Hello,

We supply equipment to semiconductor test floors, and we'd like you to design a gravity-feed test handler. It takes packaged ICs from plastic tubes, presents them hot or at room temperature to a tester, and sorts them back into tubes. We expect to build 60 a year and sell it at a middle price.

The package is a 7 x 7 mm ball grid array, 1.4 mm high, with 8 x 8 balls of 0.45 mm at 0.8 mm pitch. It is static-sensitive. Tubes are 12 x 4.4 mm outside and 500 mm long. Two ICs are tested at once, at anything up to 125 °C, and each contact needs about 0.3 N. A test lasts two seconds or more, and sorting must not hold it up. We need eight output categories with four tubes each, and room for at least six tubes at the input.

The test head docks from behind, at 850 to 950 mm above the floor. It needs a flat face with two 16 mm guide pins 300 mm apart, and four M5 threads on 120 x 90 mm for the load board.

The machine may take 1,000 x 1,000 mm of floor with its wheels in any position, stand 1,800 mm high and weigh 250 kg. Input tubes don't count in these sizes. People push it around with up to 400 N at chest height, and lean on the controls with 150 N. It must not tip, and must pass the 250 N stability push of IEC 61010-1. Jams should be cleared without tools and without undocking. Supplies are 230 V single phase, 1,500 W, and air at 5.5 bar.

We cut, bend, weld, machine and paint in house. Our suppliers cast, mould, extrude, stamp, print, and build electronics.

Regards

The designer's answer:

## What the numbers ask for

- **Contact force:** 2 x 64 contacts x 0.3 N = 38 N.
- **Friction:** an IC weighs about 0.2 g, so nothing but slope and clean joints moves it. I allow a friction coefficient of 0.5.
- **Pushing:** 400 N at 1,125 mm height is 450 N·m of tipping moment.
- **Static:** the ICs must slide on earthed metal.

## Folding the path into a square metre

A straight slope from front to rear would end, with its tubes, where the test head docks. I fold the path instead. ICs slide rearward and down from an overhanging head, turn vertical at the tester, then turn forward onto an output deck. The operator works in front and the tester docks behind, with the test point at 901 mm.

| Choice | Taken | Alternative | Why it loses |
|---|---|---|---|
| Path | folded | straight slope | its rear end lies where the test head docks |
| Slope | 45°: 3.5 m/s² at friction 0.5 | 30° | 0.7 m/s²; a little dirt stops an IC |
| Heating | in the queue | at the socket | every pair waits for its heat |
| Sorter drive | toothed belt, 100 mm a turn | screw of 10 mm lead | 6,000 rpm for 1 m/s, against 600 |
| Queue clamp | one for each track | one for both | the thicker IC is held, the thinner slips |

## Joints that a 7 mm part can cross

Tracks are 7.2 wide. Each joint has a 0.8 mm flare. Where the queue stands over a joint, gap and floor flare together are 3.4 mm, under half an IC, so none tips and lets the next ride over it.

From the site on, the balls face a wall. They run in a channel 6.4 wide and 0.5 deep, and the package rides on its edges. With 0.1 of side play, at least 0.2 of each edge is carried and the balls keep 0.075 from the channel walls.

A welded frame can't hold such figures. Main plate and sorter plate stand on levelling screws, and the docking plate floats in its holes; each sets 2 mm either way.

## Feeding eight tubes into two tracks

Two banks of four tubes ride on a carriage over a fixed mouth plate, which holds the ICs back until a tube stands over a track. Travel is 75 mm each way. The motor's 0.4 N·m on a 6.4 mm pitch radius gives about 60 N at stall; I use 40 N. The banks tilt forward 50° for loading, and a magnet holds them up.

## Soaking without losing time

The heated chamber is 430 mm long and holds 61 ICs in each track, so at two seconds a pair each soaks for two minutes. Through 10 mm of felt over 0.3 m² the loss is about 0.05 x 0.3 x 105 / 0.01 = 160 W, against 650 W of heaters.

The aluminium rail is fixed at its lower post. Its free 512 mm grow 512 x 0.0000234 x 105 = 1.3 mm, so the upper post holds it in a slot, and a 2 mm gap is left at the mouth.

## One IC at a time, then 100 N

Sprung pins block each track when power is off. The clamp holds the second IC while the release pin lets the first drop to the test stop. The return spring pushes with 2.4 N at rest and 3.2 N pulled in; the solenoid pulls 5 N.

A 16 mm air cylinder gives 201 mm² x 0.55 MPa = 110 N, about 100 N after friction, for the 38 N needed. It runs to its own end cap, and its nose thread sets the reach. The force closes through site core, docking plate and load board, not through the frame.

Site core and docking plate are parted by phenolic pads. Phenolic cheeks close the tracks; each comes off by two thumb screws.

## Reaching 32 tubes inside one test

The shuttle has two pockets and 564 mm of travel, so either pocket reaches every tube. The worst pair of bins needs 420 + 560 + 140 = 1,120 mm of running: about 1.4 s at 1 m/s and 10 m/s². The shuttle weighs about 0.5 kg, so that takes 5 N; the motor gives 45 N, and 1.2 N·m / 15.9 mm = 75 N at stall.

Two 10 mm rods span 626 mm. With shuttle and own weight they sag about 0.25 mm, inside the 0.5 mm gap to the lanes.

## Standing up to a push

The frame is 40 x 40 x 5 tube. If the handle's post carried 400 N alone over 315 mm, it would see 126 N·m / 6,500 mm³ = 19 MPa.

At 210 kg (2,060 N), 450 N·m asks for the centre of gravity to lie 218 mm ahead of the rear wheels' contact. Casters kept inside the rear panel would leave 107 mm by estimate with the wheels trailing inward, and about 200 N would tip the machine. With 138 mm more it would take about 450 N, too close to 400 N for an estimate. So the sills run on behind the panel and carry the rear casters 218 mm further back than inside it, for 2,060 N x 325 mm / 1,125 mm = 595 N. Forward, 310 mm are left, for 570 N. A wheel that trails outward and carries half the weight bends its sill with 1,030 N x 233 mm / 6,500 mm³ = 37 MPa.

The tester's stand has to clear sills and wheels: they reach 262 mm behind the rear panel and 176 mm up, with 485 mm free between the wheels. Whether it does is to be checked on the test floor.

Sideways, wheels that trail inward stand 293 mm from the middle. Transformer and console on the right nearly balance tower and soak chamber, and I estimate the centre of gravity 30 mm left of the middle. So it takes 2,060 N x 263 mm / 1,125 mm = 480 N to tip the machine that way.

## Materials and processes at 60 a year

No volume here pays for press tools or castings.

| Pieces | Material | Process | What it asks |
|---|---|---|---|
| Frame | S235 tube | sawn, welded, then drilled | 5.5 holes in the skins for M4 |
| Skins | DC01, 1.5 mm | laser, press brake, powder coat | open corners, bend reliefs |
| Soak and exit rails, site core, lane bar, mouth plate | 6061-T6, nickel | milled | tracks open to the cutter, closed by covers |
| Carriage, shuttle, blocks | 6061-T6, anodised | milled | bushing seats bored together |
| Chamber hood, main plate, track covers | 304 | laser; hood bent | no coating in the heat |
| Site cheeks and pads | phenolic laminate | milled | flat outlines |
| Tube clips | 301 spring steel | laser, press brake | wide bends |
| Console bezel | PA12 | printed from powder | no tool |
| Key mat | silicone | moulded | one plain parting |

The fixed tracks are nickel-plated because anodising insulates. The shuttle is anodised, with its pocket floor masked.

## Bought parts, leads and guarding

Motors, belts, ball bushings, solenoids, cylinder, heaters, sensors and the test socket are bought. Looms run down the rear. A coiled cord feeds the shuttle from a clip above mid-travel.

Lid, rear cover, site door and stop button cut drives and heaters. The sorter window cuts the drives only, because a fixed guard separates it from the hot site.

Soak rail and site stay near 125 °C after the heaters are cut, just where hands clear a jam. Keeping hands off until they have cooled is missed. Before release, lid, rear cover and site door need locks that open only once the probes read a safe temperature, and the model doesn't have them: that temperature, the wait, and the locks' places and wiring have to be worked out.

## Assembly and service

Frame, casters and electronics tray come first, then sorter, test site on its docking plate, soak chamber, input, lanes and covers; the console is last. The docking plate is the datum, and sorter and soak rail are set to it. For a jam, the lid lifts off after two latches, and rear cover, chamber hood and site cheeks come off by thumb screws.

## Check against the brief

- **Floor:** met, 889 x 916 mm of 1,000 x 1,000 with the wheels at their worst.
- **Height:** met, 1,625 mm of 1,800.
- **Mass:** 210 kg estimated against 250; to be weighed.
- **Docking height, pins and threads:** met, with 901 mm, 16 mm pins 300 mm apart and M5 on 120 x 90 mm; whether the tester's stand clears sills and wheels is to be tested. The face is flat but for two screw heads 2.2 mm proud under the load board, which clears them by 1.3 mm, and four 4.8 mm proud near its corners: unless you confirm that the test head clears these four, they must be sunk.
- **Categories, output and input tubes:** met, with eight, 32 and eight.
- **Contact force:** 100 N is there for the 38 N needed, but the plunger's set reach decides what the contacts get; to be tested.
- **125 °C at the socket:** to be tested. For room temperature the heaters stay off; how far the solenoids warm the site is to be measured.
- **Sorting inside two seconds:** 1.4 s of motion plus the ICs' falls, about 0.3 s into the pockets and 2 x 0.15 s out, make 2.0 s and leave nothing over. Running at 20 m/s² would save 0.15 s, for 10 N; to be tested.
- **400 N push:** by estimate about 595 N tips it backward, 570 N forward, and 480 N sideways; to be tested.
- **250 N stability push:** at the head's flat top, 1,525 mm up, about 440 N tips it backward by estimate, 420 N forward, and 355 N sideways; to be tested.
- **150 N on the controls:** to be tested.
- **Static:** metal tracks, but for the cheeks' ledges at the site, which are a static-dissipative phenolic, and the test socket's plastic noses. Main plate, site core and shuttle have earth wires; mouth plate, soak rail, exit rail and lane bar are earthed only through their screws; to be tested.
- **Power:** met, 4.7 A x 230 V = 1,080 W of 1,500.
- **Air:** met at 5.5 bar, which gives 110 N for 38 N.
- **Jams:** no tools or undocking at the test site, but keeping hands off it and the soak track while they are hot is missed, and the locks for that will impose a wait whose length isn't known yet. Under the screwed covers of soak track, exit rail and lanes they are pushed along through slots, and in the shuttle's pockets, which have none, from the open ends; to be tested. The slots are 3 to 4.5 mm wide, so this takes a pick, and doing it without tools is missed: covers and pockets need thumb screws, whose room has to be worked out. The rear cover's thumb screws face the docked test head, 189 mm above the test point; its outline must show whether a hand reaches them.
- **Price:** not costed.

Trade-offs I accept: the ball channel leaves little to spare, and another package size needs new track parts. One hazard stays open: the input tubes' outer ends stand 1.82 m up and 0.22 m beyond the front, and 1.43 m up and 0.36 m beyond it while the banks are tilted for loading. A face can meet their outer ends there, so two broad soft caps are to come loose with each handler, one for each bank's tubes; they aren't in the model yet. Each is cut from static-dissipative polyethylene foam, 80 x 40 x 50 mm, and grips the four tubes' ends in a slot of 54 x 4 mm, 20 deep. That leaves 30 mm of foam over the ends, and is one more piece to handle at loading. It goes on only when the bank is full, so whoever loads needs safety glasses; whether your customers can require them is for you to answer.

design.py (build123d, millimetres) builds the pieces and their assembly, and ends with product, the parts list, where each made piece names the folder of its shop programs. Its other words: bodies: what moves as one, the first standing still; joins: how the copies of a body hold; joints: a tree, each at 0 in the pose drawn; after: joints that move first; holds_by: the pair that keeps a setting, or hand, or load; stops: copies that meet at the end of a range; couples: gears, screws, belts and cables; springs: their two ends; cables: drawn only; order: each copy with the way it comes from, and how far; show: about six seconds of the product at work; comes_out: pulls right out; window: a spring in windows of both bodies; yearly: how many are made in a year; spec: the ratings, loads, sizes and flows of such a product; drives: what moves each axis; tools: tool points with their payload. Part 1 of 6:

FILE: design.py
"""Gravity-feed IC test handler, ambient and hot: two tracks, eight output lanes of four tubes."""

import math
from collections import defaultdict, namedtuple

from build123d import *


# ---------------------------------------------------------------- sizes
SLOPE = 45  # of the deck, the head's top face and the tracks
S = math.sin(math.radians(SLOPE))
UP, DOWN, LEFT, RIGHT, AHEAD, BACK = (0, 0, 1), (0, 0, -1), (-1, 0, 0), (1, 0, 0), (0, -1, 0), (0, 1, 0)
UPHILL, DOWNHILL, OUT, IN = (0, S, S), (0, -S, -S), (0, -S, S), (0, S, -S)

# Skin: y = 0 is the tower's front, x = 0 the middle of the base
T, BEND_R, FLANGE = 1.5, 1.5, 24
CORNER = T + BEND_R
SEAM = 0.5
EDGE_BREAK = 0.3  # of cut edges that a hand meets: brushed on the large sheets, milled on the docking plate; drawn square
HALF, COVER_DEPTH = 390, 10
SIDE = HALF - T
TOWER_RIGHT = 90
TOWER_SIDE = TOWER_RIGHT - T
TOWER_X, TOWER_W = (TOWER_SIDE - SIDE) / 2, TOWER_SIDE + SIDE
FRONT = -400
REAR = 212
SKIRT, KNEE, CREASE, COVER_TOP, SHOULDER, NECK, CHIN, BROW, CROWN = 134.5, 300, 700, 705, 860, 1035, 1395, 1445, 1525
BROW_Y = -280
CROWN_FRONT = BROW_Y + CROWN - BROW
CROWN_REAR = -110
NAPE = CROWN - (REAR + T - CROWN_REAR)
DECK_RUN, FACE_RUN, NAPE_RUN = (CREASE - KNEE) / S, (CROWN - BROW) / S, (CROWN - NAPE) / S
LEAN_RUN, LEAN_ANGLE = math.hypot(BROW_Y, CHIN - NECK), math.degrees(math.atan2(-BROW_Y, CHIN - NECK))
LID_LEFT, LID_RIGHT = -341, 1
WINDOW_TOP, WINDOW_BOTTOM, PANE = 815, 695, 3
CATCH, CATCH_Z, STRIKE_T = (10, 17, 38), 773, 0.8  # the window's magnetic catches
HINGE_L, HINGE_Z, HINGE_LEAF = 165, 811, 24
LATCH_X, LATCH_Z, LATCH_W, LATCH_H, LATCH_STROKE = (-249, -83), 1425, 30, 20, 5
LID_EDGE_U, LID_LIFT, LIP_Y, LIP_TOP = 77, 100, BROW_Y + T + SEAM, 1410  # the lid ends short of the guide rod; its bolts catch behind the head cover's lip
NAPE_LAP, POCKET_PULL, POCKET_PULL_S = 18, (100, 36), 380  # the rear cover's lap on the flat top, and its pull
POST_SWITCH_Z, SWITCH_D, SWITCH_L, SWITCH_GAP, SWITCH_NUT = 1125, 12, 60, 2, 6  # the covers' safety switches
SWITCH_ARM, SWITCH_BRACKET, SWITCH_BRACKET_T = 30, (48, 30, 44), 2  # the rear one stands so far from the post, with no metal round its last 30
DOOR_AXIS, DOOR_GAP, DOOR_SWING, DOOR_HINGE_Z, DOOR_HINGE_L, DOOR_CATCH_Z = (5.5 - SIDE, 4.5), 3, 100, (895, 1005), 32, 920  # the middle panel is the test site's door
DOOR_LIP = (44, 14)  # a finger pulls the door by it
SKIN_HOLE = 5.5  # for an M4 into the frame, which is drilled after welding
JACK_AT = (-351, 747)
BEACON_AT, BEACON_D, BEACON_COLLAR, BEACON_SEAM = (58, -160), 56, 10, 26
HANDLE_Z, HANDLE_D, HANDLE_L = 1125, 38, 156
BUTTON_X, STOP_Z, START_Z, BUTTON_PLATE, BUTTON_PLATE_Z = 41, 946, 895, (61, 104), 927
BUTTON_HOLE = 22.3  # IEC 60947-5-1
Hood = namedtuple("Hood", "width high depth side top bottom")  # the flat top, and how far each facet runs out
UPPER_HOOD, UPPER_HOOD_AT = Hood(330, 73, 50, 50, 50, 50), 226
LOWER_HOOD, LOWER_HOOD_Z, HOOD_TAB = Hood(148, 86, 40, 46, 40, 26), 933, 22

# Frame of square tube
TUBE, TUBE_WALL, TUBE_R = 40, 5, 7.5
INNER, POST_X, TOWER_POST_X = SIDE - TUBE, SIDE - TUBE / 2, TOWER_SIDE - TUBE / 2
FRAME_Z = SKIRT + T
SILL_Z, SILL_TOP = FRAME_Z + TUBE / 2, FRAME_Z + TUBE
STUB_Y, MID_SILL_Y, FRONT_POST_Y, REAR_POST_Y = FRONT + T + TUBE / 2, -280, 70, REAR - TUBE / 2
STUB_TOP, APRON_TUBE_Z, REAR_TUBE_Z, LINTEL_Z, POST_TOP = 256, 209, 790, SHOULDER - T - TUBE / 2, 1160
CASTER_X, CASTER_Y, CASTER_PLATE, CASTER_HOLES = 338, (-345, 380), (100, 100, 10), (80, 70)
SILL_END = CASTER_Y[1] + CASTER_PLATE[1] / 2 + 2  # the sills run on past the rear panel, so that the handler stands 400 N on its handle either way
JACK_GAP, JACK_D, JACK_L, JACK_KEY = 3, 18, 13, 10  # main and sorter plate stand on hollow levelling screws, which set them 2 each way
WIDE_WASHER = (15, 5.3, 2)  # DIN 7349, thick enough to span the oversize holes
WHEEL_D, WHEEL_W, TRAIL, CASTER_H = 100, 32, 45, FRAME_Z - CASTER_PLATE[2]

# The package and its path: 7 x 7 ball grid array, 1.4 high; its 8 x 8 balls of 0.45, at 0.8 pitch, span 6.05
IC, TRACK_W, TRACK_H = 7, 7.2, 1.8
BALL_W, BALL_DEPTH = 6.4, 0.5  # where the balls face a wall they run free in this channel, and the package rides on its edges, with 0.1 of play each way
TRACK_X, TRACK_PITCH = -170, 28
TRACKS = (-TRACK_PITCH / 2, TRACK_PITCH / 2)
MOUTH_U, LANE_W = 30, -18  # the path's middle on the head and on the deck
SITE_Y, TURN_R, TURN_LEAD = 200, 40, 10
TURN_TANGENT = TURN_R * math.tan(math.radians(SLOPE / 2))
UPPER_TURN_Z, LOWER_TURN_Z = BROW + BROW_Y + MOUTH_U / S - SITE_Y, CREASE + LANE_W / S + SITE_Y
SITE_DROP = 10  # straight track under the test point
SITE_Z = LOWER_TURN_Z + TURN_TANGENT + SITE_DROP
SITE_RISE = UPPER_TURN_Z - TURN_TANGENT - SITE_Z
TRACK_GAP, LEAD_IN, LEAD_IN_L = 0.8, 0.8, 6  # at each joint of the track: the gap, and the flare that takes up the frame's tolerance
QUEUE_SPAN = IC / 2 - 0.1  # where the queue stands over a joint, the gap and the floor's flare end within this, so that no IC tips and lets the next ride over it
BOND_GAP = 0.03  # for retaining compound, where a press would pinch a bearing or let go in the heat
SOAK_END = -((SITE_Y - BROW_Y) / S - MOUTH_U - TURN_TANGENT - TURN_LEAD - TRACK_GAP)
EXIT_END = SITE_Y / S + LANE_W - TURN_TANGENT - TURN_LEAD - TRACK_GAP
RAIL_W, RAIL_COVER, COVER_BEVEL = 44, 2, 15

# Output deck: v runs uphill from the crease, w out of the cheeks' face
LANES, LANE_PITCH, LANES_X, OPENING = 8, 70, -30, 596
OPEN_LEFT, OPEN_RIGHT = LANES_X - OPENING / 2, LANES_X + OPENING / 2
LANE_XS = [(k - (LANES - 1) / 2) * LANE_PITCH for k in range(LANES)]
DIVIDER_XS = [(k - LANES / 2) * LANE_PITCH for k in range(LANES + 1)]
IC_TUBE_W, IC_TUBE_H, IC_TUBE_L, IC_TUBE_PITCH = 12, 4.4, 500, 14
IC_TUBE_XS = [(k - 1.5) * IC_TUBE_PITCH for k in range(4)]
LOADED_LANES = (0, 3, 4, 7)
DECK_W, DECK_TOP_V, DECK_END_V, DECK_GAP = -28, -80, -381, 568
DECK_SCREW_X, DECK_TUBE_V, DECK_LUG_V = (-124, 160), (-196, -347), -336
STRIP_V, LAMP_V, LAMP_WINDOW = -440, -483.5, 34
PAN_W, PAN_RAMP, LEDGE_V, TUBE_END_V, APRON_LIP = -40, 20, -515, -572, 8
SLOPE_RAIL_W, CHEEK_SKIRT = DECK_W - T - 1.5 * TUBE, 100
LANE_BAR_V, LANE_BAR_W, LANE_BAR_L, TUBE_MOUTH_V = (-77, 23.5), -31.5, 592, -32
TRACK_TOP, TRACK_FLOOR = LANE_W + TRACK_H / 2, LANE_W - TRACK_H / 2
DIVIDER_T, CLIP_ROD, CLIP_ROD_D, THUMB_X, THUMB_V = 13.6, (-47, -6), 5, 290, -6
CLIP_T, CLIP_R, CLIP_FINGER = 0.5, 2, 10
BOARD_T, LAMP_POST, COUNT_POST = 1.6, 8, 4
MOUTH_POST_D, LID_POST_D, SOAK_POST_D, POST_THREAD, SPACER_D, SPACER_BORE = 14, 10, 16, 11.5, 14, 5.2
LAMP_BOARD, COUNT_BOARD, COUNT_V = (560, 36), (566, 20), -11
SEAT_BOARD, SEAT_BOARD_V, SEAT_SWITCH_V, SEAT_SWITCH_H, SEAT_WASHER_T = (560, 18), -52, -48, 5, 0.5  # a switch under each tube's mouth
SEAT_FLOOR = LANE_W - IC_TUBE_H / 2
SEAT_BOARD_W = SEAT_FLOOR - 0.1 - SEAT_SWITCH_H - BOARD_T

# Sorter
SORT_PLATE_W, PLATE = SLOPE_RAIL_W + TUBE / 2, 8
SORT_TOP = SORT_PLATE_W + PLATE
SORT_TUBE_V, SORT_ROD_V, SORT_ROD_W, SORT_ROD_D = (-55, 58), (36.5, 83), -42, 10
SORT_TRAVEL, SORT_BLOCK_T, BUMPER_D, BUMPER_H = 282, 10, 12.7, 3.5  # either pocket reaches every tube, with 2 to spare
SHUTTLE_L, SHUTTLE_X, SHUTTLE_V, SHUTTLE_BOTTOM, POCKET_END, POCKET_TOP = 55, 6.5, (24, 102), -55, 74, -7  # the body's middle lies right of the pockets'
SORT_BLOCK_X = SORT_TRAVEL + SHUTTLE_L / 2 + BUMPER_H + SORT_BLOCK_T / 2
BUMPER_V, SHUTTLE_CHANNEL, SHUTTLE_ROOF, POCKET_LEAD_AT, SHUTTLE_EARTH_AT = sum(SORT_ROD_V) / 2, 5, -32, (27, 62), (27.5, 45)
GATE_V, GATE_NOSE, GATE_PIN_D = (SHUTTLE_V[0] + POCKET_END) / 2, 8, 5
SIGHT_RUN, SIGHT_D = 8, 5.2  # a pocket's sensor lies so far above the gate, under the IC; with none there it looks out through a hole in the roof
POCKET_SENSOR_V = GATE_V + SIGHT_RUN
SORT_PULLEY_D, SORT_BELT_T, SORT_BELT_W, SORT_PITCH_D = 31, 1, 10, 100 / math.pi  # T5, 20 teeth
SORT_BELT_V, SORT_IDLER_X, SORT_CENTRES = SHUTTLE_V[1] + SORT_BELT_T + SORT_PULLEY_D / 2, -330, 623  # for a T5 1350 belt whose teeth ride on the plain idler
SORT_MOTOR_X = SORT_IDLER_X + SORT_CENTRES
NEMA23, NEMA17 = (47.14, 38.1), (31, 22)  # hole square and pilot
EXIT_POST_V, EXIT_START, EXIT_DOWEL_X = (146, 160), POCKET_END + 0.5, 16
BELT_CLAMP_T, SORT_CLAMP_HOLES, INPUT_CLAMP_HOLES, SENSING_GAP = 3, 17, 23, 1
DOWEL_D, DOWEL_PRESS, DOWEL_SLIP, DOWEL_OUT, DOWEL_SLOT = 4, 3.98, 4.03, 4, 7  # reamed holes, how far a short dowel stands out, and the slot for the second of a pair
SITE_GUARD_HALF, SITE_GUARD_Y, SITE_GUARD_Z = 345, (FLANGE + 2, 140), (760, LINTEL_Z - TUBE / 2)  # shuts the sorter's bay off from the hot site
SITE_GUARD_NOTCH, GUARD_LEAD_X, GUARD_LEAD_Z = (RAIL_W + 6, 14), (-328, -22, 328), 795  # less than a finger is left round the exit rail

# Input: u runs up the head's top face, n out of it; x is taken from the tracks
INPUT_PLATE_N = -46
INPUT_TOP = INPUT_PLATE_N + PLATE
RECESS_W, RECESS_U, MOUTH_PLATE_U, MOUTH_T = 256, (6, 99), (23, 70), 6
MOUTH_SCREW, MOUTH_TOP, MOUTH_RAMP = (113, 64), 0.3, (3.5, 0.6)  # the plate stands proud of the lid, and its ends fall below it, so that no IC meets an edge
MOUTH_WINDOW, MOUTH_WINDOW_U, FUNNEL_ANGLE = (TRACK_W + 2 * LEAD_IN, 2.2), 30.3, 30  # each floor lies a little under the one before: tube, mouth, track
GUARD_N = MOUTH_TOP - MOUTH_T - T
MOUTH_SENSOR, MOUTH_SENSOR_U, MOUTH_SENSOR_N, MOUTH_SENSOR_SLOT = (2, 15), 32.5, -1.5, (54, 6, 24)  # a fibre looks across each mouth, just under the shear line
TILT_SENSORS_AT = [(-32, 38), (32, 38)]  # they see the banks' feet; where the tongue passes over one, or the banks' end has left it, the other tells
TONGUE_RELIEF_U, TONGUE_RELIEF = 39.5, 4  # an arch under the carriage's tongue keeps it out of their range
END_BLOCK_X, END_BLOCK_T, END_BLOCK_U, END_BLOCK_TOP = (-198, 146), 28, (48, 96), 24
INPUT_ROD_U, INPUT_ROD_N, INPUT_ROD_D, INPUT_TRAVEL = 84, (12, -20), 12, 75
INPUT_BUSHING_D, STOP_COLLAR = 21, (22, 12)  # LM12LUU, DIN 705 A12
CARRIAGE_L, CARRIAGE_U, CARRIAGE_BOTTOM, CARRIAGE_TOP = 57, (71, 97), -35, 25
BANK_GAP = 0.8  # over the mouth plate; eight full tubes take 0.2 of it
BANK_X, BANK_W, BANK_U, BANK_N, CAP_T, BANK_PLATE_T = 50, 85, (28.3, 40), (MOUTH_TOP + BANK_GAP, 82), 8, 6
GROOVE_W, GROOVE_DEPTH, GROOVE_FLARE, LEDGE_N = IC_TUBE_W + 0.2, IC_TUBE_H + 0.3, 0.5, 3.5
PIVOT, PIVOT_D, PIVOT_L, TILT, LOADER_FOOT = (31.5, 4.3), 3, 40, 50, 12  # the banks tilt forward about the tubes' mouths, and take the open tubes 5 degrees uphill
MAGNET_N, MAGNET_D, MAGNET_H, MAGNET_DISC = 52, 13, 4.5, (15, 3)  # holds the banks up
CARRIAGE_POST_U = BANK_U[1] + BANK_PLATE_T + MAGNET_DISC[1] + MAGNET_H
BANK_SCREW_X, KEEPER_T, KEEPER_END = 36, 2, 49
INPUT_PULLEY_D, INPUT_BELT_T, INPUT_BELT_W, INPUT_PITCH_D = 12.2, 0.6, 6, 40 / math.pi  # GT2, 20 teeth
INPUT_BELT_U, INPUT_MOTOR_X, INPUT_CENTRES = CARRIAGE_U[1] + INPUT_BELT_T + INPUT_PULLEY_D / 2, -120, 240
LID_PEGS, TOP_SCREW_X, LID_SWITCH_AT = [(-164, 18), (164, 18), (-162, 58)], 103, (-148, 35)

# Soak chamber, for up to 125 C
FLOOR_U, MAIN_T, MAIN_N = -8, 6, (-572, -120)
BEAM_END, BEAM_U, MAIN_U = INPUT_PLATE_N - PLATE, FLOOR_U + JACK_GAP, FLOOR_U - MAIN_T
CHAMBER_X, CHAMBER_N, CHAMBER_H, CHAMBER_T, CHAMBER_FLANGE, PAD = (-90, 150), (-560, -130), 74, 1, 28, 10
SOAK_POST_N, SOAK_POST_L = (-170, -520), 25
SOAK_TOP = MOUTH_U + TRACK_H / 2
SOAK_BOTTOM, SOAK_COVER_TOP = FLOOR_U + SOAK_POST_L, SOAK_TOP + RAIL_COVER
GROWTH_GAP, GROWTH_SLOT = 2, (5.2, 8)  # at 125 C the rail grows 1.3 uphill from its lower post
SOAK_START, SOAK_RAMP = MOUTH_TOP - MOUTH_T - GROWTH_GAP, QUEUE_SPAN - GROWTH_GAP
GUARD_EDGE_U, SOAK_STEP = MOUTH_PLATE_U[0] + 2, 6  # the rail's end is stepped back under the guard
BLOWER_AT, AIR_HEATER_AT, TRACK_HEATER_N, LEAD_HOLE_AT = (85, -264), (85, -405), -345, (45, -535)
AIR_HEATER_FEET, AIR_PROBE_AT, DUCT_W, DUCT_N, DUCT_U, DUCT_INLET = (-489, -321), (85, -520), 98, (-500, -212), 41, 60
GRILLE_SLOT, GRILLE_BAR = 4, 2  # in the duct's inlet; ISO 13857 asks 2 between such slots and the blades
FEED_SENSOR_N, PROBE_N, CUT_OUT_N = -90, -440, -300

# Test site: the origin is midway between the two ICs under test
CORE_HALF, CORE_FRONT, SITE_REAR, CHEEK_T = (TRACK_PITCH + BALL_W) / 2, -14, REAR - SITE_Y, 8
CHEEK_X, CHEEK_GROOVE = CORE_HALF + CHEEK_T / 2, (TRACK_W - BALL_W) / 2
SITE_RAMP, NOSE_ROOM = QUEUE_SPAN - TRACK_GAP, IC / 2 + 0.2  # the floor's flare at the mouth; half the height of the pocket for the socket's nose
SITE_PAD, SITE_SCREW_Z, SITE_DOWEL_Z, SITE_DOWEL_DEPTH = (30, 22, 5), 40, 29, 5.5  # the hot core stands on two insulating pads
CORE_REAR, CORE_ROW_Y, CHEEK_SCREW_Z, CHEEK_DOWEL_Z = SITE_REAR - SITE_PAD[2], -7.5, (14, 80), (-14, 92)
PIN_D, PIN_L, PIN_STROKE, PLUNGER_D, PLUNGER_L, PLUNGER_STROKE, PLUNGER_REACH = 2, 36, 3, 4, 50, 10, 0.5  # the cylinder runs to its cap, and its nose thread sets the reach
STOP_PIN_Z, RELEASE_PIN_Z = -(IC + PIN_D) / 2, 60
CLAMP_PIN_Z = RELEASE_PIN_Z + PIN_D / 2 + 1.5 * IC
YOKE_Y, YOKE_T, YOKE_W, YOKE_ARM, CLAMP_ARM = -35.3, 6, 34, 20, 10
GUIDE_PLAY, SEAT_GAP = 0.7, 0.03  # round the pins, more than the seats' errors and the core's growth together; and in the seats that place them
STOP_PLAY = 0.3  # the test stop's pins set the IC's height before the socket, so the core guides them, and their solenoid's core floats
ACTUATOR_POST, ACTUATOR_POST_Z, ACTUATOR_T = 55, (17.5, 84), 10
ACTUATOR_POST_D, POST_SEAT, SOLENOID_CORE_D, YOKE_SEAT = 8, 4, 6, 2  # the posts are seated so deep in core and plate, the solenoids' cores in their yokes
ACTUATOR_Y = CORE_FRONT - ACTUATOR_POST
PLUNGER_Y = ACTUATOR_Y + 8
SPRING_D, SPRING_WIRE, SPRING_L, SPRING_FREE = 8, 0.6, YOKE_Y - ACTUATOR_Y, 42
CORE_REACH = ACTUATOR_T + SPRING_L + YOKE_SEAT
CARTRIDGE_AT, CARTRIDGE_D, CARTRIDGE_L = (CORE_ROW_Y, 46), 6.35, 31.75  # 1/4 x 1 1/4 inch
SITE_CUT_OUT_Z, SITE_EARTH_Z = 31, 54
CYLINDER_NOSE, CYLINDER_NUT, CYLINDER_PORTS, ROD_THREAD = 17, 8, (6, 60), (-22, -38)  # ISO 6432, 16 bore
DOCK_Z, DOCK_T, DOCK_WINDOW, DOCK_PIN_X, DOCK_PIN_D = (814, 1060), 12, (64, 44), 150, 16
DOCK_FLOAT, DOCK_PILOT, STIFFENER_HOLES = 2, (10, 10), (120, 90)  # the plate is set so far each way; the load board's stiffener is screwed to it
GASKET_T, SOCKET_FACE = 5, SITE_REAR + DOCK_T + 3.5  # the load board on the socket squeezes the gasket by 30%

# Console: x and y are taken on its face, from its middle
CONSOLE_AT, CONSOLE, CONSOLE_RISE, CONSOLE_WALL = (260, -10, 993), (318, 180, 50), 17, 3
BRACKET_T, BRACKET_RIGHT, BRACKET_Z = 2, 455, (SHOULDER + 10, 1030)
SCREEN_AT, SCREEN, SCREEN_SINK, SCREEN_RECESS = (-48.5, 6), (145, 108), 12, (-49.5, 2, 171, 136)
KEY_PITCH, KEY_GAP, KEY_TOP, KEY_WALL = 16.8, 3.4, 41, 8
SOFT_KEY_X, PAD_X, WIDE_KEY_X, KEY_SWITCH_AT = 54, 80, 122, (88, -48)
KEY = KEY_PITCH - KEY_GAP
KEYS = ([(SOFT_KEY_X, KEY_TOP - k * KEY_PITCH, 24, KEY) for k in range(7)]
        + [(PAD_X + i * KEY_PITCH, KEY_TOP - k * KEY_PITCH, KEY, KEY) for i, k in [(i, k) for k in range(3) for i in range(4) if (i, k) != (3, 2)] + [(2, 3)]]
        + [(PAD_X + 0.5 * KEY_PITCH, KEY_TOP - 3 * KEY_PITCH, KEY + KEY_PITCH, KEY), (PAD_X + 3 * KEY_PITCH, KEY_TOP - 2.5 * KEY_PITCH, KEY, KEY + KEY_PITCH)]
        + [(WIDE_KEY_X, y, 31, 16) for y in (-37, -61)])
KEY_BOARD, KEY_BOARD_AT, KEY_BOARD_HOLES, MAT_T = (110, 140), (92, -5), [(54, 59), (130, 59), (86, -27), (86, -69)], 2
CASE, CASE_Y, CASE_TAB = (296, 156, 110), 7, 18
CONSOLE_LEAD = (37, 950)

# Electrics
TRAY_T, TRAY_HALF, TRAY_Y, TRAY_SCREW_X = 3, 345, (-356, 210), 200
TRAY_TOP = SILL_TOP + TRAY_T
TRANSFORMER_AT, SUPPLY_AT, DRIVERS_AT, DIN_AT = (210, -100), (-40, -140), [(-20, -15), (-20, 85)], [(200, 90), (-270, -190)]
CONTROL_AT, CONTROL_BOARD, CONTROL_POST = (-208, 50), (240, 130), 10
CONTROL_HOLES = [(x, y) for x in (-114, 0, 114) for y in (-59, 59)]
FAN_AT, INLET_AT, PORT_AT, REGULATOR_AT, REAR_JACK_AT, VALVE_AT = (220, 480), (220, 290), (-250, 600), (-80, 560), (-290, 680), (-270, 950)
BREAKER_AT, BREAKER, BREAKER_HOLES, BREAKER_WINDOW = (220, 640), (38, 64, 48), (19, 52.4), (34, 38)  # the main switch, worked from outside
AIR_HOLE_AT, LANE_LEAD_AT, SEAT_LEAD_AT, GROMMET_HOLE = (-150, 620), (278, 6), (230, -20), 16
EARTH_Z, PANEL_EARTH_AT, PLATE_EARTH_AT = (620, 290), (290, 250), (-122, -440)  # the lugs on the rear posts, the rear panel and the main plate
EARTH_BAR_AT, EARTH_BAR = (280, 156), (104, 12, 6)
P_CLIP_T, P_CLIP_EYE = 2, (8, 3)
CORD_R, CORD_TURNS, CORD_AXIS, CORD_TAIL = 14, 6, (50, 798), 12  # the shuttle's coiled cord: it lies along x under the site guard's roof, and ends so far beside the shuttle's clip
LUG_T, LOCK_WASHER_T = 1, 0.5
PLUG_PITCH, PLUG_H = {"XH": 2.5, "XA": 2.5, "PH": 2, "VH": 3.96}, 7  # JST series; on the control board, sockets of one series and pin count have one pin-out


def plug_row(x, y, series, **pins):
    """Sockets side by side on the control board, from x on: the middle, the series and the number of pins of each."""
    widths = [(count - 1) * PLUG_PITCH[series] + 6.5 for count in pins.values()]
    return {name: (x + sum(widths[:k]) + widths[k] / 2, y, series, count) for k, (name, count) in enumerate(pins.items())}


PLUGS = {**plug_row(-109, 55, "XH", valve=2, left_clamp=2, right_clamp=2, release=2, test_stop=2, shuttle=7), **plug_row(-42.5, 55, "XA", beacon=2, soak_heater=2, air_heater=2, site_heater=2),
         **plug_row(14, 55, "XH", input_home=3, input_side=3, sort_home=3, left_feed=3, right_feed=3, left_site=3, right_site=3),
         **plug_row(40, 24, "XH", left_mouth=3, right_mouth=3, tilt=3),
         **plug_row(-108, -55, "XH", left_tester=6, right_tester=6), **plug_row(-66, -55, "PH", cylinder=3, soak_probe=2, air_probe=2, site_probe=2, console=7),
         **plug_row(14, -55, "XH", lamps=4, counters=4, seats=4), **plug_row(57, -55, "PH", input_step=4, sort_step=4), **plug_row(82, -55, "VH", contactor=3, supply=2)}
KEY_PLUGS = {"console": (108, -8), "monitor": (70, 52), "mode": (62, -32)}  # on the key board's back
LAMP_PLUG_X, COUNT_PLUG_X, SEAT_PLUG_X = 275, 275, 240

# ---------------------------------------------------------------- where the units stand
WORLD = Location()
DECK = Location((0, 0, CREASE), (SLOPE, 0, 0))
LANE_UNIT, SHUTTLE = DECK * Pos(LANES_X, 0, 0), DECK * Pos(TRACK_X, 0, 0)
HEAD = Location((0, BROW_Y, BROW), (SLOPE, 0, 0))
INPUT = HEAD * Pos(TRACK_X, 0, 0)
SITE = Location((TRACK_X, SITE_Y, SITE_Z))
LEAN = Location((TOWER_X, 0, NECK), (90 + LEAN_ANGLE, 0, 0))


def facing(point, way, x_dir=None):
    """A place at a point, with its z along way."""
    return Plane(origin=point, x_dir=x_dir or (BACK if abs(way[0]) > 0.9 else RIGHT), z_dir=way).location


def spot(unit, *point):
    """A point of a unit, in the machine's frame."""
    return tuple((unit * Pos(*point)).position)


def grid(xs, ys, zs):
    return [(x, y, z) for x in xs for y in ys for z in zs]


def both(half, middle=0):
    return middle - half, middle + half


def upright(x, y, z):
    """The place of a panel whose face looks ahead."""
    return facing((x, y, z), AHEAD)


CONSOLE_FACE = upright(*CONSOLE_AT)
APRON, FASCIA, MIDDLE = upright(LANES_X, FRONT, KNEE), upright(0, 0, CREASE), upright(TOWER_X, 0, NECK)
LOWER_HOOD_PLACE, UPPER_HOOD_PLACE = upright(TOWER_X, 0, LOWER_HOOD_Z), LEAN * Pos(0, UPPER_HOOD_AT, 0)
NAPE_PLACE = Location((TOWER_X, REAR + T, NAPE), (-SLOPE, 0, 0))
REAR_PANEL, DOCK = upright(0, REAR, 0), upright(TRACK_X, REAR, SITE_Z)
TRAY = Location((0, 0, SILL_TOP))
CASTERS = [Location((x, y, 0), (0, 0, 0 if (x, y) == (-CASTER_X, CASTER_Y[0]) else -90)) for y in CASTER_Y for x in both(CASTER_X)]
CASTER_SEATS = [Location((at.position.X, at.position.Y, CASTER_H)) for at in CASTERS]
BEAM_CAPS = [HEAD * Pos(x, BEAM_U, BEAM_END) for x in (-POST_X, TOWER_POST_X)]
BANKS = [INPUT * Pos(x, 0, 0) for x in both(BANK_X)]
END_BLOCKS = [INPUT * Pos(x, 0, 0) for x in END_BLOCK_X]
SORT_BLOCKS = [LANE_UNIT * Pos(x, 0, 0) for x in both(SORT_BLOCK_X, SHUTTLE_X)]
LANE_FEET = [LANE_UNIT * Pos(x, 0, 0) for x in both(THUMB_X - 1)]
DIVIDERS = [LANE_UNIT * Pos(x, 0, 0) for x in DIVIDER_XS]
POCKETS = [SHUTTLE * Location((x, GATE_V, TRACK_FLOOR), (0, 0, 180 * (x < 0))) for x in TRACKS]
SITE_CHEEKS = [SITE * Pos(x, 0, 0) for x in both(CHEEK_X)]
SITE_PADS = [SITE * facing((0, CORE_REAR, hand * (SITE_SCREW_Z + SITE_DOWEL_Z) / 2), BACK, way) for hand, way in ((-1, RIGHT), (1, LEFT))]
ESCAPEMENTS = ("left clamp", "right clamp", "release", "test stop")
CLAMP_ARMS = [SITE * Location((x, YOKE_Y, CLAMP_PIN_Z), (0, 180, 0)) for x in TRACKS]
YOKES = [SITE * Pos(0, YOKE_Y, z) for z in (RELEASE_PIN_Z, STOP_PIN_Z)]
PULLS = [at * Pos(0, 0, -arm) for places, arm in ((CLAMP_ARMS, CLAMP_ARM), (YOKES, YOKE_ARM)) for at in places]  # where the solenoids' cores are screwed on
SOLENOIDS = [facing(spot(at, 0, ACTUATOR_Y - ACTUATOR_T - YOKE_Y, 0), AHEAD) for at in PULLS]
CYLINDER = SITE * facing((0, ACTUATOR_Y - ACTUATOR_T - CYLINDER_NUT, 0), AHEAD)
SITE_PROBE, SITE_CUT_OUT = (SITE * facing((0, CORE_FRONT, z), AHEAD) for z in (0, SITE_CUT_OUT_Z))
GATES = [SHUTTLE * Pos(x, GATE_V, POCKET_TOP) for x in TRACKS]
SORT_MOTOR, SORT_IDLER = (DECK * Pos(x, SORT_BELT_V, 0) for x in (SORT_MOTOR_X, SORT_IDLER_X))
INPUT_MOTOR, INPUT_IDLER = (INPUT * Pos(x, INPUT_BELT_U, 0) for x in (INPUT_MOTOR_X, INPUT_MOTOR_X + INPUT_CENTRES))
BLOWER = INPUT * facing((BLOWER_AT[0], FLOOR_U - MAIN_T, BLOWER_AT[1]), BACK) * Rot(0, 0, 180)
SORT_STEPPER, INPUT_STEPPER = SORT_MOTOR * Location((0, 0, SORT_PLATE_W), (0, 0, 90)), INPUT_MOTOR * Pos(0, 0, INPUT_PLATE_N)
SORT_PULLEY, INPUT_PULLEY = SORT_STEPPER * Pos(0, 0, SORT_ROD_W - SORT_PLATE_W), INPUT_MOTOR * Pos(0, 0, INPUT_ROD_N[1])
STOP_COLLARS = [INPUT * facing((x, INPUT_ROD_U, INPUT_ROD_N[1]), RIGHT) for x in both(INPUT_TRAVEL + (CARRIAGE_L + STOP_COLLAR[1]) / 2)]
ROD_COLLARS = [LANE_UNIT * facing((x, *CLIP_ROD), RIGHT) for x in both(DIVIDER_XS[-1] + DIVIDER_T / 2 + 3.1)]
LUGS = [*(facing((hand * INNER, REAR_POST_Y, z), way) for hand, way, z in zip((-1, 1), (RIGHT, LEFT), EARTH_Z)), INPUT * facing((PLATE_EARTH_AT[0], MAIN_U, PLATE_EARTH_AT[1]), AHEAD, UP),
        SITE * facing((0, CORE_FRONT, SITE_EARTH_Z), AHEAD), SHUTTLE * facing((*SHUTTLE_EARTH_AT, TRACK_FLOOR), UP, BACK), upright(PANEL_EARTH_AT[0], REAR, PANEL_EARTH_AT[1])]
P_CLIPS = [facing((LANES_X, FRONT_POST_Y, SITE_GUARD_Z[1] - T), DOWN, BACK), SHUTTLE * facing((TRACKS[0], GATE_V + 15, POCKET_TOP), UP, BACK)]
CATCHES = [Location((x, 1 + PANE + STRIKE_T, CATCH_Z)) for x in both((OPENING - CATCH[0]) / 2, LANES_X)] + [Location((TOWER_SIDE - CATCH[0] / 2, T, DOOR_CATCH_Z))]
DOOR_HINGES = [Location((*DOOR_AXIS, z)) for z in DOOR_HINGE_Z]
FAN = upright(FAN_AT[0], REAR, FAN_AT[1])
HINGES = [Location((x, 0, HINGE_Z)) for x in both((OPENING - HINGE_L) / 2 - 1, LANES_X)]
CASE_PLACE = CONSOLE_FACE * Location((0, CASE_Y, -BRACKET_T - CASE[2]), (0, 180, 0))
DINS = [Location((*at, TRAY_TOP), (0, 0, turn)) for at, turn in zip(DIN_AT, (0, -90))]
DOCK_PINS = [DOCK * Location((x, 0, -DOCK_T), (180, 0, 0)) for x in both(DOCK_PIN_X)]
MAIN_JACKS = [HEAD * facing(at, AHEAD) for at in grid((-POST_X, TOWER_POST_X), [BEAM_U], (-200, -440))]
SORT_JACKS = [DECK * Pos(*at) for at in grid(both(240, LANES_X), SORT_TUBE_V, [SORT_PLATE_W - JACK_GAP])]
LATCHES = [upright(x, BROW_Y, LATCH_Z) for x in LATCH_X]
COVER_SWITCHES = [INPUT * facing((*LID_SWITCH_AT, -T - SWITCH_GAP), DOWN), upright(SWITCH_ARM - INNER, REAR - SWITCH_GAP, POST_SWITCH_Z)]
SWITCH_BRACKET_PLACE = upright(-INNER, REAR - TUBE, POST_SWITCH_Z)
SITE_GUARD = Location((0, 0, SITE_GUARD_Z[1]))
GUARD_GROMMETS = [upright(x, SITE_GUARD_Y[1] - T, GUARD_LEAD_Z) for x in GUARD_LEAD_X]
BREAKER_PLACE = upright(BREAKER_AT[0], REAR, BREAKER_AT[1])
MAGNET_DISC_PLACE = INPUT * facing((0, BANK_U[1] + BANK_PLATE_T, MAGNET_N), BACK)
MOUTH_SENSORS = [INPUT * facing((x, MOUTH_SENSOR_U, MOUTH_SENSOR_N), BACK) for x in TRACKS]

# ---------------------------------------------------------------- frame members
Member = namedtuple("Member", "place length mitres")


def member(start, end, mitres=(0, 0)):
    """A tube along its middle line, with the mitres of its two ends."""
    run = Vector(end) - Vector(start)
    return Member(Plane(origin=start, x_dir=run, z_dir=UP if abs(run.X) > 1 else RIGHT).location, run.length, mitres)


def across(at, half=INNER):
    """A tube from side to side through a place."""
    return Member(at * Pos(-half, 0, 0), 2 * half, (0, 0))


def on_rail(y, w=SLOPE_RAIL_W):
    return CREASE + y + w / S


def on_beam(y, u=BEAM_U):
    return BROW + BROW_Y + u / S - y


SILLS = [member((x, FRONT + T + 2, SILL_Z), (x, SILL_END, SILL_Z)) for x in both(POST_X)]
CROSS_SILLS = [across(Location((0, STUB_Y, SILL_Z), (180, 0, 0))), across(Pos(0, MID_SILL_Y, SILL_Z)), across(Pos(0, REAR_POST_Y, SILL_Z))]
STUBS = [member((x, STUB_Y, SILL_TOP), (x, STUB_Y, STUB_TOP)) for x in both(POST_X)]
APRON_TUBE, REAR_TUBE, LINTEL = (across(Pos(0, y, z)) for y, z in ((STUB_Y, APRON_TUBE_Z), (REAR_POST_Y, REAR_TUBE_Z), (FRONT_POST_Y, LINTEL_Z)))
SLOPE_RAILS = [member(*((x, y, on_rail(y)) for y in (STUB_Y + TUBE / 2, REAR - TUBE)), (SLOPE, SLOPE)) for x in both(POST_X)]
LEFT_REAR_POST = member((-POST_X, REAR_POST_Y, SILL_TOP), (-POST_X, REAR_POST_Y, POST_TOP))
RIGHT_REAR_POST = member((POST_X, REAR_POST_Y, SILL_TOP), (POST_X, REAR_POST_Y, SHOULDER - CORNER - SEAM))
TOWER_REAR_POST = member((TOWER_POST_X, REAR_POST_Y, REAR_TUBE_Z + TUBE / 2), (TOWER_POST_X, REAR_POST_Y, POST_TOP))
POST_FOOT = on_rail(FRONT_POST_Y, SORT_PLATE_W)
LEFT_FRONT_POST = member((-POST_X, FRONT_POST_Y, POST_FOOT), (-POST_X, FRONT_POST_Y, on_beam(FRONT_POST_Y)), (-SLOPE, SLOPE))
RIGHT_FRONT_POST = member((POST_X, FRONT_POST_Y, POST_FOOT), (POST_X, FRONT_POST_Y, SHOULDER - CORNER - SEAM), (-SLOPE, 0))
TOWER_FRONT_POST = member((TOWER_POST_X, FRONT_POST_Y, SHOULDER - T), (TOWER_POST_X, FRONT_POST_Y, on_beam(FRONT_POST_Y)), (0, SLOPE))
BEAMS = [member((x, REAR - TUBE, on_beam(REAR - TUBE, BEAM_U + TUBE / 2)), spot(HEAD, x, BEAM_U + TUBE / 2, BEAM_END), (-SLOPE, 0)) for x in (-POST_X, TOWER_POST_X)]
DECK_TUBES = [across(DECK * Pos(0, v, SLOPE_RAIL_W + TUBE), SIDE) for v in DECK_TUBE_V]
SORT_TUBES = [across(DECK * Pos(0, v, SLOPE_RAIL_W - JACK_GAP)) for v in SORT_TUBE_V]

PITCH = {3: 0.5, 4: 0.7, 5: 0.8, 6: 1, 8: 1.25, 10: 1.5}
CLEAR = {2.9: 3.4, 3: 3.4, 4: 4.5, 4.2: 4.8, 5: 5.5, 6: 6.6, 8: 9, 10: 11}
CLINCH_HOLE, STANDOFF_HOLE = 5.4, 4.2
CAP, BUTTON, SUNK, GRUB, TAPPING, THUMB, SPACER = "Cap screw", "Button screw", "Countersunk screw", "Set screw", "Tapping screw", "Thumb screw", "Spacer stud"
FASTENERS, SCREW_SIZES, PRESSED = defaultdict(list), {}, defaultdict(list)
Row = namedtuple("Row", "kind d length grip places names")


def listed(name, places):
    """Adds copies of a fastener to the list of parts, and gives their names."""
    first = len(FASTENERS[name])
    FASTENERS[name] += places
    return [f"{name}-{first + k + 1}" for k in range(len(places))]


def screws(kind, d, length, grip, way, points, unit=WORLD, nuts_in=None, sheet=T, posts_in=None, post=0):
    """A row of like screws: where their heads bear, the way that these look, and the thickness that they clamp.
    nuts_in, posts_in: the sheet behind, if they go into self-clinching nuts or standoffs in it."""
    name = f"{kind} {'' if kind == TAPPING else 'M'}{d}x{length}"
    SCREW_SIZES[name] = kind, d, length
    places = [unit * facing(point, way) for point in points]
    if nuts_in:
        nuts = [at * Location((0, 0, -grip - sheet), (180, 0, 0)) for at in places]
        PRESSED[nuts_in].append((listed("Clinch nut M4", nuts), tuple(nuts[0].z_axis.direction)))
    if posts_in:
        posts = [at * Pos(0, 0, -grip - post) for at in places]
        PRESSED[posts_in].append((listed(f"Standoff M3x{post}", posts), tuple(-posts[0].z_axis.direction)))
    return Row(kind, d, length, grip, places, listed(name, places))


def panel_screws(way, points, unit=WORLD, grip=T, **behind):
    return screws(BUTTON, 4, 8 if grip < 3 else 10, grip, way, points, unit, **behind)


def on_side(x, spots):
    return [(x, y, z) for y, z in spots]


def jack_screws(jacks):
    """Each clamps a levelling screw to the frame, through its bore."""
    grip = JACK_L + WIDE_WASHER[2]
    return screws(BUTTON, 5, 20, grip, tuple(jacks[0].z_axis.direction), [spot(at, 0, 0, grip) for at in jacks])


def side_spots(unit, *spots):
    return [spot(unit, 0, *at)[1:] for at in spots]


FLANGE_HOLE = 13
HANDS = ((-1, LEFT), (1, RIGHT))
CASTER_SCREWS = screws(CAP, 8, 12, 3, DOWN, [spot(at, *hole) for at in CASTER_SEATS for hole in grid(both(CASTER_HOLES[0] / 2), both(CASTER_HOLES[1] / 2), [-3])])
COVER_SPOTS = [(-300, SILL_Z), (100, SILL_Z), (REAR_POST_Y, 330), (REAR_POST_Y, 650), *side_spots(DECK, (30, SLOPE_RAIL_W))]
COVER_STUDS = [screws(SPACER, 4, COVER_DEPTH, 0, way, on_side(hand * SIDE, COVER_SPOTS)) for hand, way in HANDS]
COVER_SCREWS = [panel_screws(way, on_side(hand * (HALF + COVER_DEPTH), COVER_SPOTS)) for hand, way in HANDS]
CHEEK_SPOTS = [(STUB_Y, (SILL_TOP + STUB_TOP) / 2), *side_spots(DECK, (-100, SLOPE_RAIL_W), (-440, SLOPE_RAIL_W))]
CHEEK_SCREWS = [panel_screws(way, on_side(hand * HALF, CHEEK_SPOTS)) for hand, way in HANDS]
APRON_SCREWS = panel_screws(AHEAD, grid(both(283, LANES_X + 2), [FRONT], [APRON_TUBE_Z]))
APRON_FOOT_SCREWS = panel_screws(DOWN, grid(both(TRAY_SCREW_X), [STUB_Y], [SKIRT]))
DECK_SCREWS = panel_screws(UP, grid(DECK_SCREW_X, DECK_TUBE_V, [DECK_W]), DECK)
DECK_LUG_SCREWS = [panel_screws(way, [(x, DECK_LUG_V, DECK_W / 2)], DECK, nuts_in=cheek) for way, x, cheek in ((RIGHT, OPEN_LEFT + T, "Left cheek-1"), (LEFT, OPEN_RIGHT - T, "Right cheek-1"))]
PAN_V = DECK_TUBE_V[1] - TUBE / 2
PAN_SCREWS = panel_screws(AHEAD, grid(both(200, LANES_X), [PAN_V - T], [-56]), DECK)
LAMP_SCREWS = screws(BUTTON, 3, 5, BOARD_T, DOWN, grid(DIVIDER_XS[1::2], [LAMP_V], [-LAMP_POST - BOARD_T]), LANE_UNIT)
BEAM_SPOTS = side_spots(HEAD, (BEAM_U + TUBE / 2, -110), (BEAM_U + TUBE / 2, -350))
LEFT_PANEL_SCREWS = panel_screws(LEFT, on_side(-HALF, [(y, z) for y in (FRONT_POST_Y, REAR_POST_Y) for z in (750, 950)] + [(REAR_POST_Y, 1140), *BEAM_SPOTS]))
TOWER_PANEL_SCREWS = panel_screws(RIGHT, on_side(TOWER_RIGHT, [(REAR_POST_Y, 1070), (FRONT_POST_Y, 1050), *BEAM_SPOTS]))
TOWER_SIDES = ((-HALF, LEFT), (TOWER_RIGHT, RIGHT))
FASCIA_SCREWS = [panel_screws(way, on_side(hand * HALF, [(FLANGE_HOLE, 725), (FLANGE_HOLE, 835)]), nuts_in="Fascia-1") for hand, way in HANDS]
DOOR_HINGE_SCREWS = panel_screws(LEFT, on_side(-HALF, [(FLANGE_HOLE + 2, z + dz) for z in DOOR_HINGE_Z for dz in both(10)]))
LEAN_SCREWS = [panel_screws(way, on_side(x, side_spots(LEAN, *((s, -FLANGE_HOLE) for s in (30, 220, 410)))), nuts_in="Head cover-1") for x, way in TOWER_SIDES]
CROWN_SPOTS = [(BROW_Y + FLANGE_HOLE, (CHIN + BROW) / 2), ((CROWN_FRONT + CROWN_REAR) / 2, CROWN - FLANGE_HOLE)]
CROWN_SCREWS = [panel_screws(way, on_side(x, CROWN_SPOTS), nuts_in="Top cover-1") for x, way in TOWER_SIDES]
NAPE_SCREWS = screws(THUMB, 4, 8, T, BACK, grid((-POST_X, TOWER_POST_X), [REAR + T], [1090]))
TOP_SPOTS, LID_POST = [(x, INPUT_BELT_U) for x in both(TOP_SCREW_X)], -INPUT_TOP - T
TOP_SCREWS = panel_screws(UP, [(*at, 0) for at in TOP_SPOTS], INPUT)
LID_PEG_SCREWS = screws(CAP, 4, 8, 0, UP, [(*at, -T) for at in LID_PEGS], INPUT)  # their heads are the pegs that the lid sits on
LID_POST_SCREWS = screws(SUNK, 4, 16, PLATE, DOWN, [(*at, INPUT_PLATE_N) for at in LID_PEGS + TOP_SPOTS], INPUT)
SHOULDER_SCREWS = panel_screws(RIGHT, grid([HALF], (FRONT_POST_Y, REAR_POST_Y), (750, 825)))
SHOULDER_TOP_SCREWS = panel_screws(UP, [(140, FRONT_POST_Y, SHOULDER)])
REAR_SCREWS = panel_screws(BACK, grid(both(POST_X), [REAR + T], (220, 500, 790)) + [(0, REAR + T, REAR_TUBE_Z)])
HOOD_SCREWS = panel_screws(UP, grid(both(132.5), (-30, 27), [T]), LOWER_HOOD_PLACE, nuts_in="Middle panel-1")
HINGE_SCREWS = panel_screws(DOWN, [spot(at, x, 15, WINDOW_TOP - HINGE_Z - T) for at in HINGES for x in both(60)], nuts_in="Fascia-1")
PANE_SCREWS = screws(BUTTON, 3, 6, PANE, BACK, [spot(at, x, 1 + PANE, -14) for at in HINGES for x in both(60)])
CATCH_SCREWS = [screws(CAP, 4, 16, CATCH[0], way, grid([way[0] * CATCH[0] / 2], [9], both(11)), at, nuts_in=sheet)
                for at, way, sheet in zip(CATCHES, (RIGHT, LEFT, LEFT), ("Fascia-1", "Fascia-1", "Tower panel-1"))]
SWITCH_BRACKET_SCREWS = panel_screws(RIGHT, grid([SWITCH_BRACKET_T - INNER], [REAR_POST_Y], both(15, POST_SWITCH_Z)), grip=SWITCH_BRACKET_T)
HANDLE_SCREW = screws(CAP, 8, 60, TUBE + T, LEFT, [(TOWER_SIDE - TUBE, REAR_POST_Y, HANDLE_Z)])
BRACKET_SCREWS = panel_screws(RIGHT, grid([TOWER_RIGHT + BRACKET_T], (FRONT_POST_Y, REAR_POST_Y), (895, 1005)), grip=T + BRACKET_T)

BRACKET_STUD_XS = (200, 340)
BRACKET_STUDS = screws(SPACER, 4, BRACKET_Z[0] - SHOULDER, T, UP, grid(BRACKET_STUD_XS, [FRONT_POST_Y], [SHOULDER]))
BRACKET_FOOT_SCREWS = panel_screws(UP, grid(BRACKET_STUD_XS, [FRONT_POST_Y], [BRACKET_Z[0] + BRACKET_T]), grip=BRACKET_T)
CASE_SPOTS = grid(both(135), both(CASE[1] / 2 + 10, CASE_Y), [-BRACKET_T - T])
CASE_SCREWS = screws(TAPPING, 4.2, 16, BRACKET_T + T, DOWN, CASE_SPOTS, CONSOLE_FACE)
MONITOR_Z, KEY_BOARD_Z = CONSOLE[2] - SCREEN_SINK - CONSOLE_WALL, CONSOLE[2] - KEY_WALL - MAT_T - BOARD_T
MONITOR_SCREWS = screws(TAPPING, 2.9, 9.5, 2, DOWN, grid(both(60, SCREEN_AT[0]), both(70, SCREEN_AT[1] - 4), [MONITOR_Z - 2]), CONSOLE_FACE)
KEY_BOARD_SCREWS = screws(TAPPING, 2.9, 9.5, BOARD_T, DOWN, [(x, y, KEY_BOARD_Z) for x, y in KEY_BOARD_HOLES], CONSOLE_FACE)

SORT_PLATE_SCREWS = jack_screws(SORT_JACKS)
SORT_BLOCK_SCREWS = screws(CAP, 4, 16, PLATE, DOWN, grid(both(SORT_BLOCK_X, SHUTTLE_X), (33, 86), [SORT_PLATE_W]), LANE_UNIT)
SORT_ROD_SCREWS = screws(GRUB, 4, 6, 0, UP, grid(both(SORT_BLOCK_X, SHUTTLE_X), SORT_ROD_V, [SORT_ROD_W + SORT_ROD_D / 2 + 6]), LANE_UNIT)
SORT_MOTOR_SCREWS = screws(CAP, 4, 12, 5, DOWN, grid(both(NEMA23[0] / 2), both(NEMA23[0] / 2), [SORT_PLATE_W - 5]), SORT_MOTOR)
SORT_CLAMP_SCREWS = screws(CAP, 3, 10, BELT_CLAMP_T + SORT_BELT_T, BACK, grid([SHUTTLE_X], [SHUTTLE_V[1] + SORT_BELT_T + BELT_CLAMP_T], both(SORT_CLAMP_HOLES / 2, SORT_ROD_W)), SHUTTLE)
POCKET_SCREWS = screws(CAP, 3, 16, POCKET_TOP - TRACK_FLOOR, UP, grid(both(6), both(19, GATE_V), [POCKET_TOP]), SHUTTLE)
P_CLIP_SCREWS = [screws(BUTTON, 3, length, P_CLIP_T + sheet, UP, [(0, 0, P_CLIP_T)], at) for at, length, sheet in zip(P_CLIPS, (10, 8), (T, 0))]
SITE_GUARD_SCREWS = panel_screws(DOWN, grid((-300, 60, 300), [FRONT_POST_Y], [-T]), SITE_GUARD)
IDLER_TOP = SORT_ROD_W + 6.5
IDLER_AXLE = screws(CAP, 5, 45, IDLER_TOP - SORT_PLATE_W + 1, UP, [(0, 0, IDLER_TOP)], SORT_IDLER)
FOOT_SCREWS = screws(CAP, 4, 16, PLATE, DOWN, grid(both(THUMB_X - 1), (-24, 10), [SORT_PLATE_W]), LANE_UNIT)
LANE_BAR_SCREWS = screws(THUMB, 5, 25, TRACK_TOP - LANE_BAR_W, UP, grid(both(THUMB_X - 1), [THUMB_V], [TRACK_TOP]), LANE_UNIT)
LANE_DOWELS, FOOT_DOWELS = (grid(both(THUMB_X - 1), [-60], [w]) for w in (LANE_BAR_W, SORT_TOP))
LANE_COVER_TOP = TRACK_TOP + RAIL_COVER
LANE_COVER_SCREWS = screws(BUTTON, 3, 8, RAIL_COVER, UP, grid(DIVIDER_XS[::2], [12], [LANE_COVER_TOP]), LANE_UNIT)
CLIP_SCREWS = screws(BUTTON, 3, 8, RAIL_COVER + CLIP_T, UP, grid([x + dx for x in LANE_XS for dx in both(IC_TUBE_PITCH)], [-27], [LANE_COVER_TOP + CLIP_T]), LANE_UNIT)
DIVIDER_SCREWS = screws(CAP, 3, 25, TRACK_TOP - LANE_BAR_W, DOWN, grid(DIVIDER_XS, [-39], [LANE_BAR_W]), LANE_UNIT)
COUNT_SCREWS = screws(BUTTON, 3, 5, BOARD_T, UP, grid(DIVIDER_XS[1::2], [COUNT_V], [TRACK_TOP + COUNT_POST + BOARD_T]), LANE_UNIT, posts_in="Lane cover-1", post=COUNT_POST)
SEAT_SCREW_XS = [*DIVIDER_XS[1:-1], *both(SEAT_BOARD[0] / 2 - 4.5)]
SEAT_SCREWS = screws(BUTTON, 3, 6, BOARD_T + SEAT_WASHER_T, DOWN, grid(SEAT_SCREW_XS, [SEAT_BOARD_V], [SEAT_BOARD_W]), LANE_UNIT)
EXIT_SCREWS = screws(CAP, 4, 50, DECK_W - SORT_PLATE_W, DOWN, grid([0], EXIT_POST_V, [SORT_PLATE_W]), SHUTTLE)
EXIT_DOWELS = [(x, sum(EXIT_POST_V) / 2) for x in both(EXIT_DOWEL_X)]
EXIT_COVER_SCREWS = screws(BUTTON, 3, 6, RAIL_COVER, UP, grid([0], (100, 215), [LANE_COVER_TOP]), SHUTTLE)

INPUT_PLATE_SCREWS = screws(CAP, 6, 16, PLATE, UP, grid((-POST_X, TOWER_POST_X), (BEAM_U + 14, BEAM_U + 46), [INPUT_TOP]), HEAD)
END_BLOCK_SCREWS = screws(CAP, 4, 16, PLATE, DOWN, grid(END_BLOCK_X, (56, 72), [INPUT_PLATE_N]), INPUT)
INPUT_ROD_SCREWS = [screws(GRUB, 4, 6, 0, BACK, grid(END_BLOCK_X, [INPUT_ROD_U + INPUT_ROD_D / 2 + 6], [n]), INPUT) for n in INPUT_ROD_N]
INPUT_MOTOR_SCREWS = screws(BUTTON, 3, 12, PLATE, UP, grid(both(NEMA17[0] / 2), both(NEMA17[0] / 2), [INPUT_TOP]), INPUT_MOTOR)
INPUT_CLAMP_SCREWS = screws(CAP, 3, 8, BELT_CLAMP_T + INPUT_BELT_T, BACK, grid([0], [CARRIAGE_U[1] + INPUT_BELT_T + BELT_CLAMP_T], both(INPUT_CLAMP_HOLES / 2, INPUT_ROD_N[1])), INPUT)
INPUT_IDLER_AXLE = screws(CAP, 5, 40, 32, UP, [(0, 0, INPUT_ROD_N[1] + 5)], INPUT_IDLER)
MOUTH_SCREWS = screws(BUTTON, 4, 16, MOUTH_T + T, UP, grid(both(MOUTH_SCREW[0]), [MOUTH_SCREW[1]], [MOUTH_TOP]), INPUT)
MOUTH_POST_SCREWS = screws(CAP, 4, 16, PLATE, DOWN, grid(both(MOUTH_SCREW[0]), [MOUTH_SCREW[1]], [INPUT_PLATE_N]), INPUT)
MOUTH_SENSOR_SCREWS = screws(GRUB, 3, 3, 0, DOWN, grid(TRACKS, [MOUTH_SENSOR_U + 5], [MOUTH_SENSOR_N - MOUTH_SENSOR[0] / 2 - 3]), INPUT)
MAGNET_DISC_SCREW = screws(SUNK, 3, 8, MAGNET_DISC[1], UP, [(0, 0, MAGNET_DISC[1])], MAGNET_DISC_PLACE)
KEEPER_U = BANK_U[0] - CLIP_T - KEEPER_T
BANK_SCREWS = screws(BUTTON, 3, 20, BANK_U[1] - KEEPER_U, AHEAD, grid([x + dx for x in both(BANK_X) for dx in both(BANK_SCREW_X)], [KEEPER_U], (29, 43)), INPUT)
CAP_SCREWS = screws(SUNK, 3, 16, CAP_T, UP, grid([x + dx for x in both(BANK_X) for dx in both(BANK_SCREW_X)], [34], [BANK_N[1] + CAP_T]), INPUT)
KEY_THUMB = screws(THUMB, 4, 20, BANK_U[1] - KEEPER_U, AHEAD, [(0, KEEPER_U, 40)], INPUT)
KEY_SCREW = screws(CAP, 4, 20, BANK_U[1] - KEEPER_U, AHEAD, [(0, KEEPER_U, 64)], INPUT)

MAIN_SCREWS = jack_screws(MAIN_JACKS)
SOAK_FOOT_SCREWS = screws(CAP, 4, 12, MAIN_T, AHEAD, grid([0], [MAIN_U], SOAK_POST_N), INPUT)
SOAK_RAIL_SCREW = screws(CAP, 4, 25, SOAK_COVER_TOP - SOAK_BOTTOM, BACK, [(0, SOAK_COVER_TOP, SOAK_POST_N[1])], INPUT)
SOAK_COVER_SCREWS = screws(BUTTON, 3, 6, RAIL_COVER, BACK, grid([0], [SOAK_COVER_TOP], (-25, -265, -385, -600)), INPUT)
TRACK_HEATER_SCREWS = screws(CAP, 3, 10, 4, AHEAD, grid([0], [SOAK_BOTTOM - 4], both(125, TRACK_HEATER_N)), INPUT)
AIR_HEATER_SCREWS = screws(CAP, 4, 12, MAIN_T, AHEAD, grid([AIR_HEATER_AT[0]], [MAIN_U], AIR_HEATER_FEET), INPUT)
DUCT_SCREWS = panel_screws(BACK, grid([AIR_HEATER_AT[0]], [DUCT_U], AIR_HEATER_FEET), INPUT, grip=CHAMBER_T)
BLOWER_SCREWS = screws(CAP, 4, 8, 3, DOWN, grid(both(29), both(29), [-3]), BLOWER)
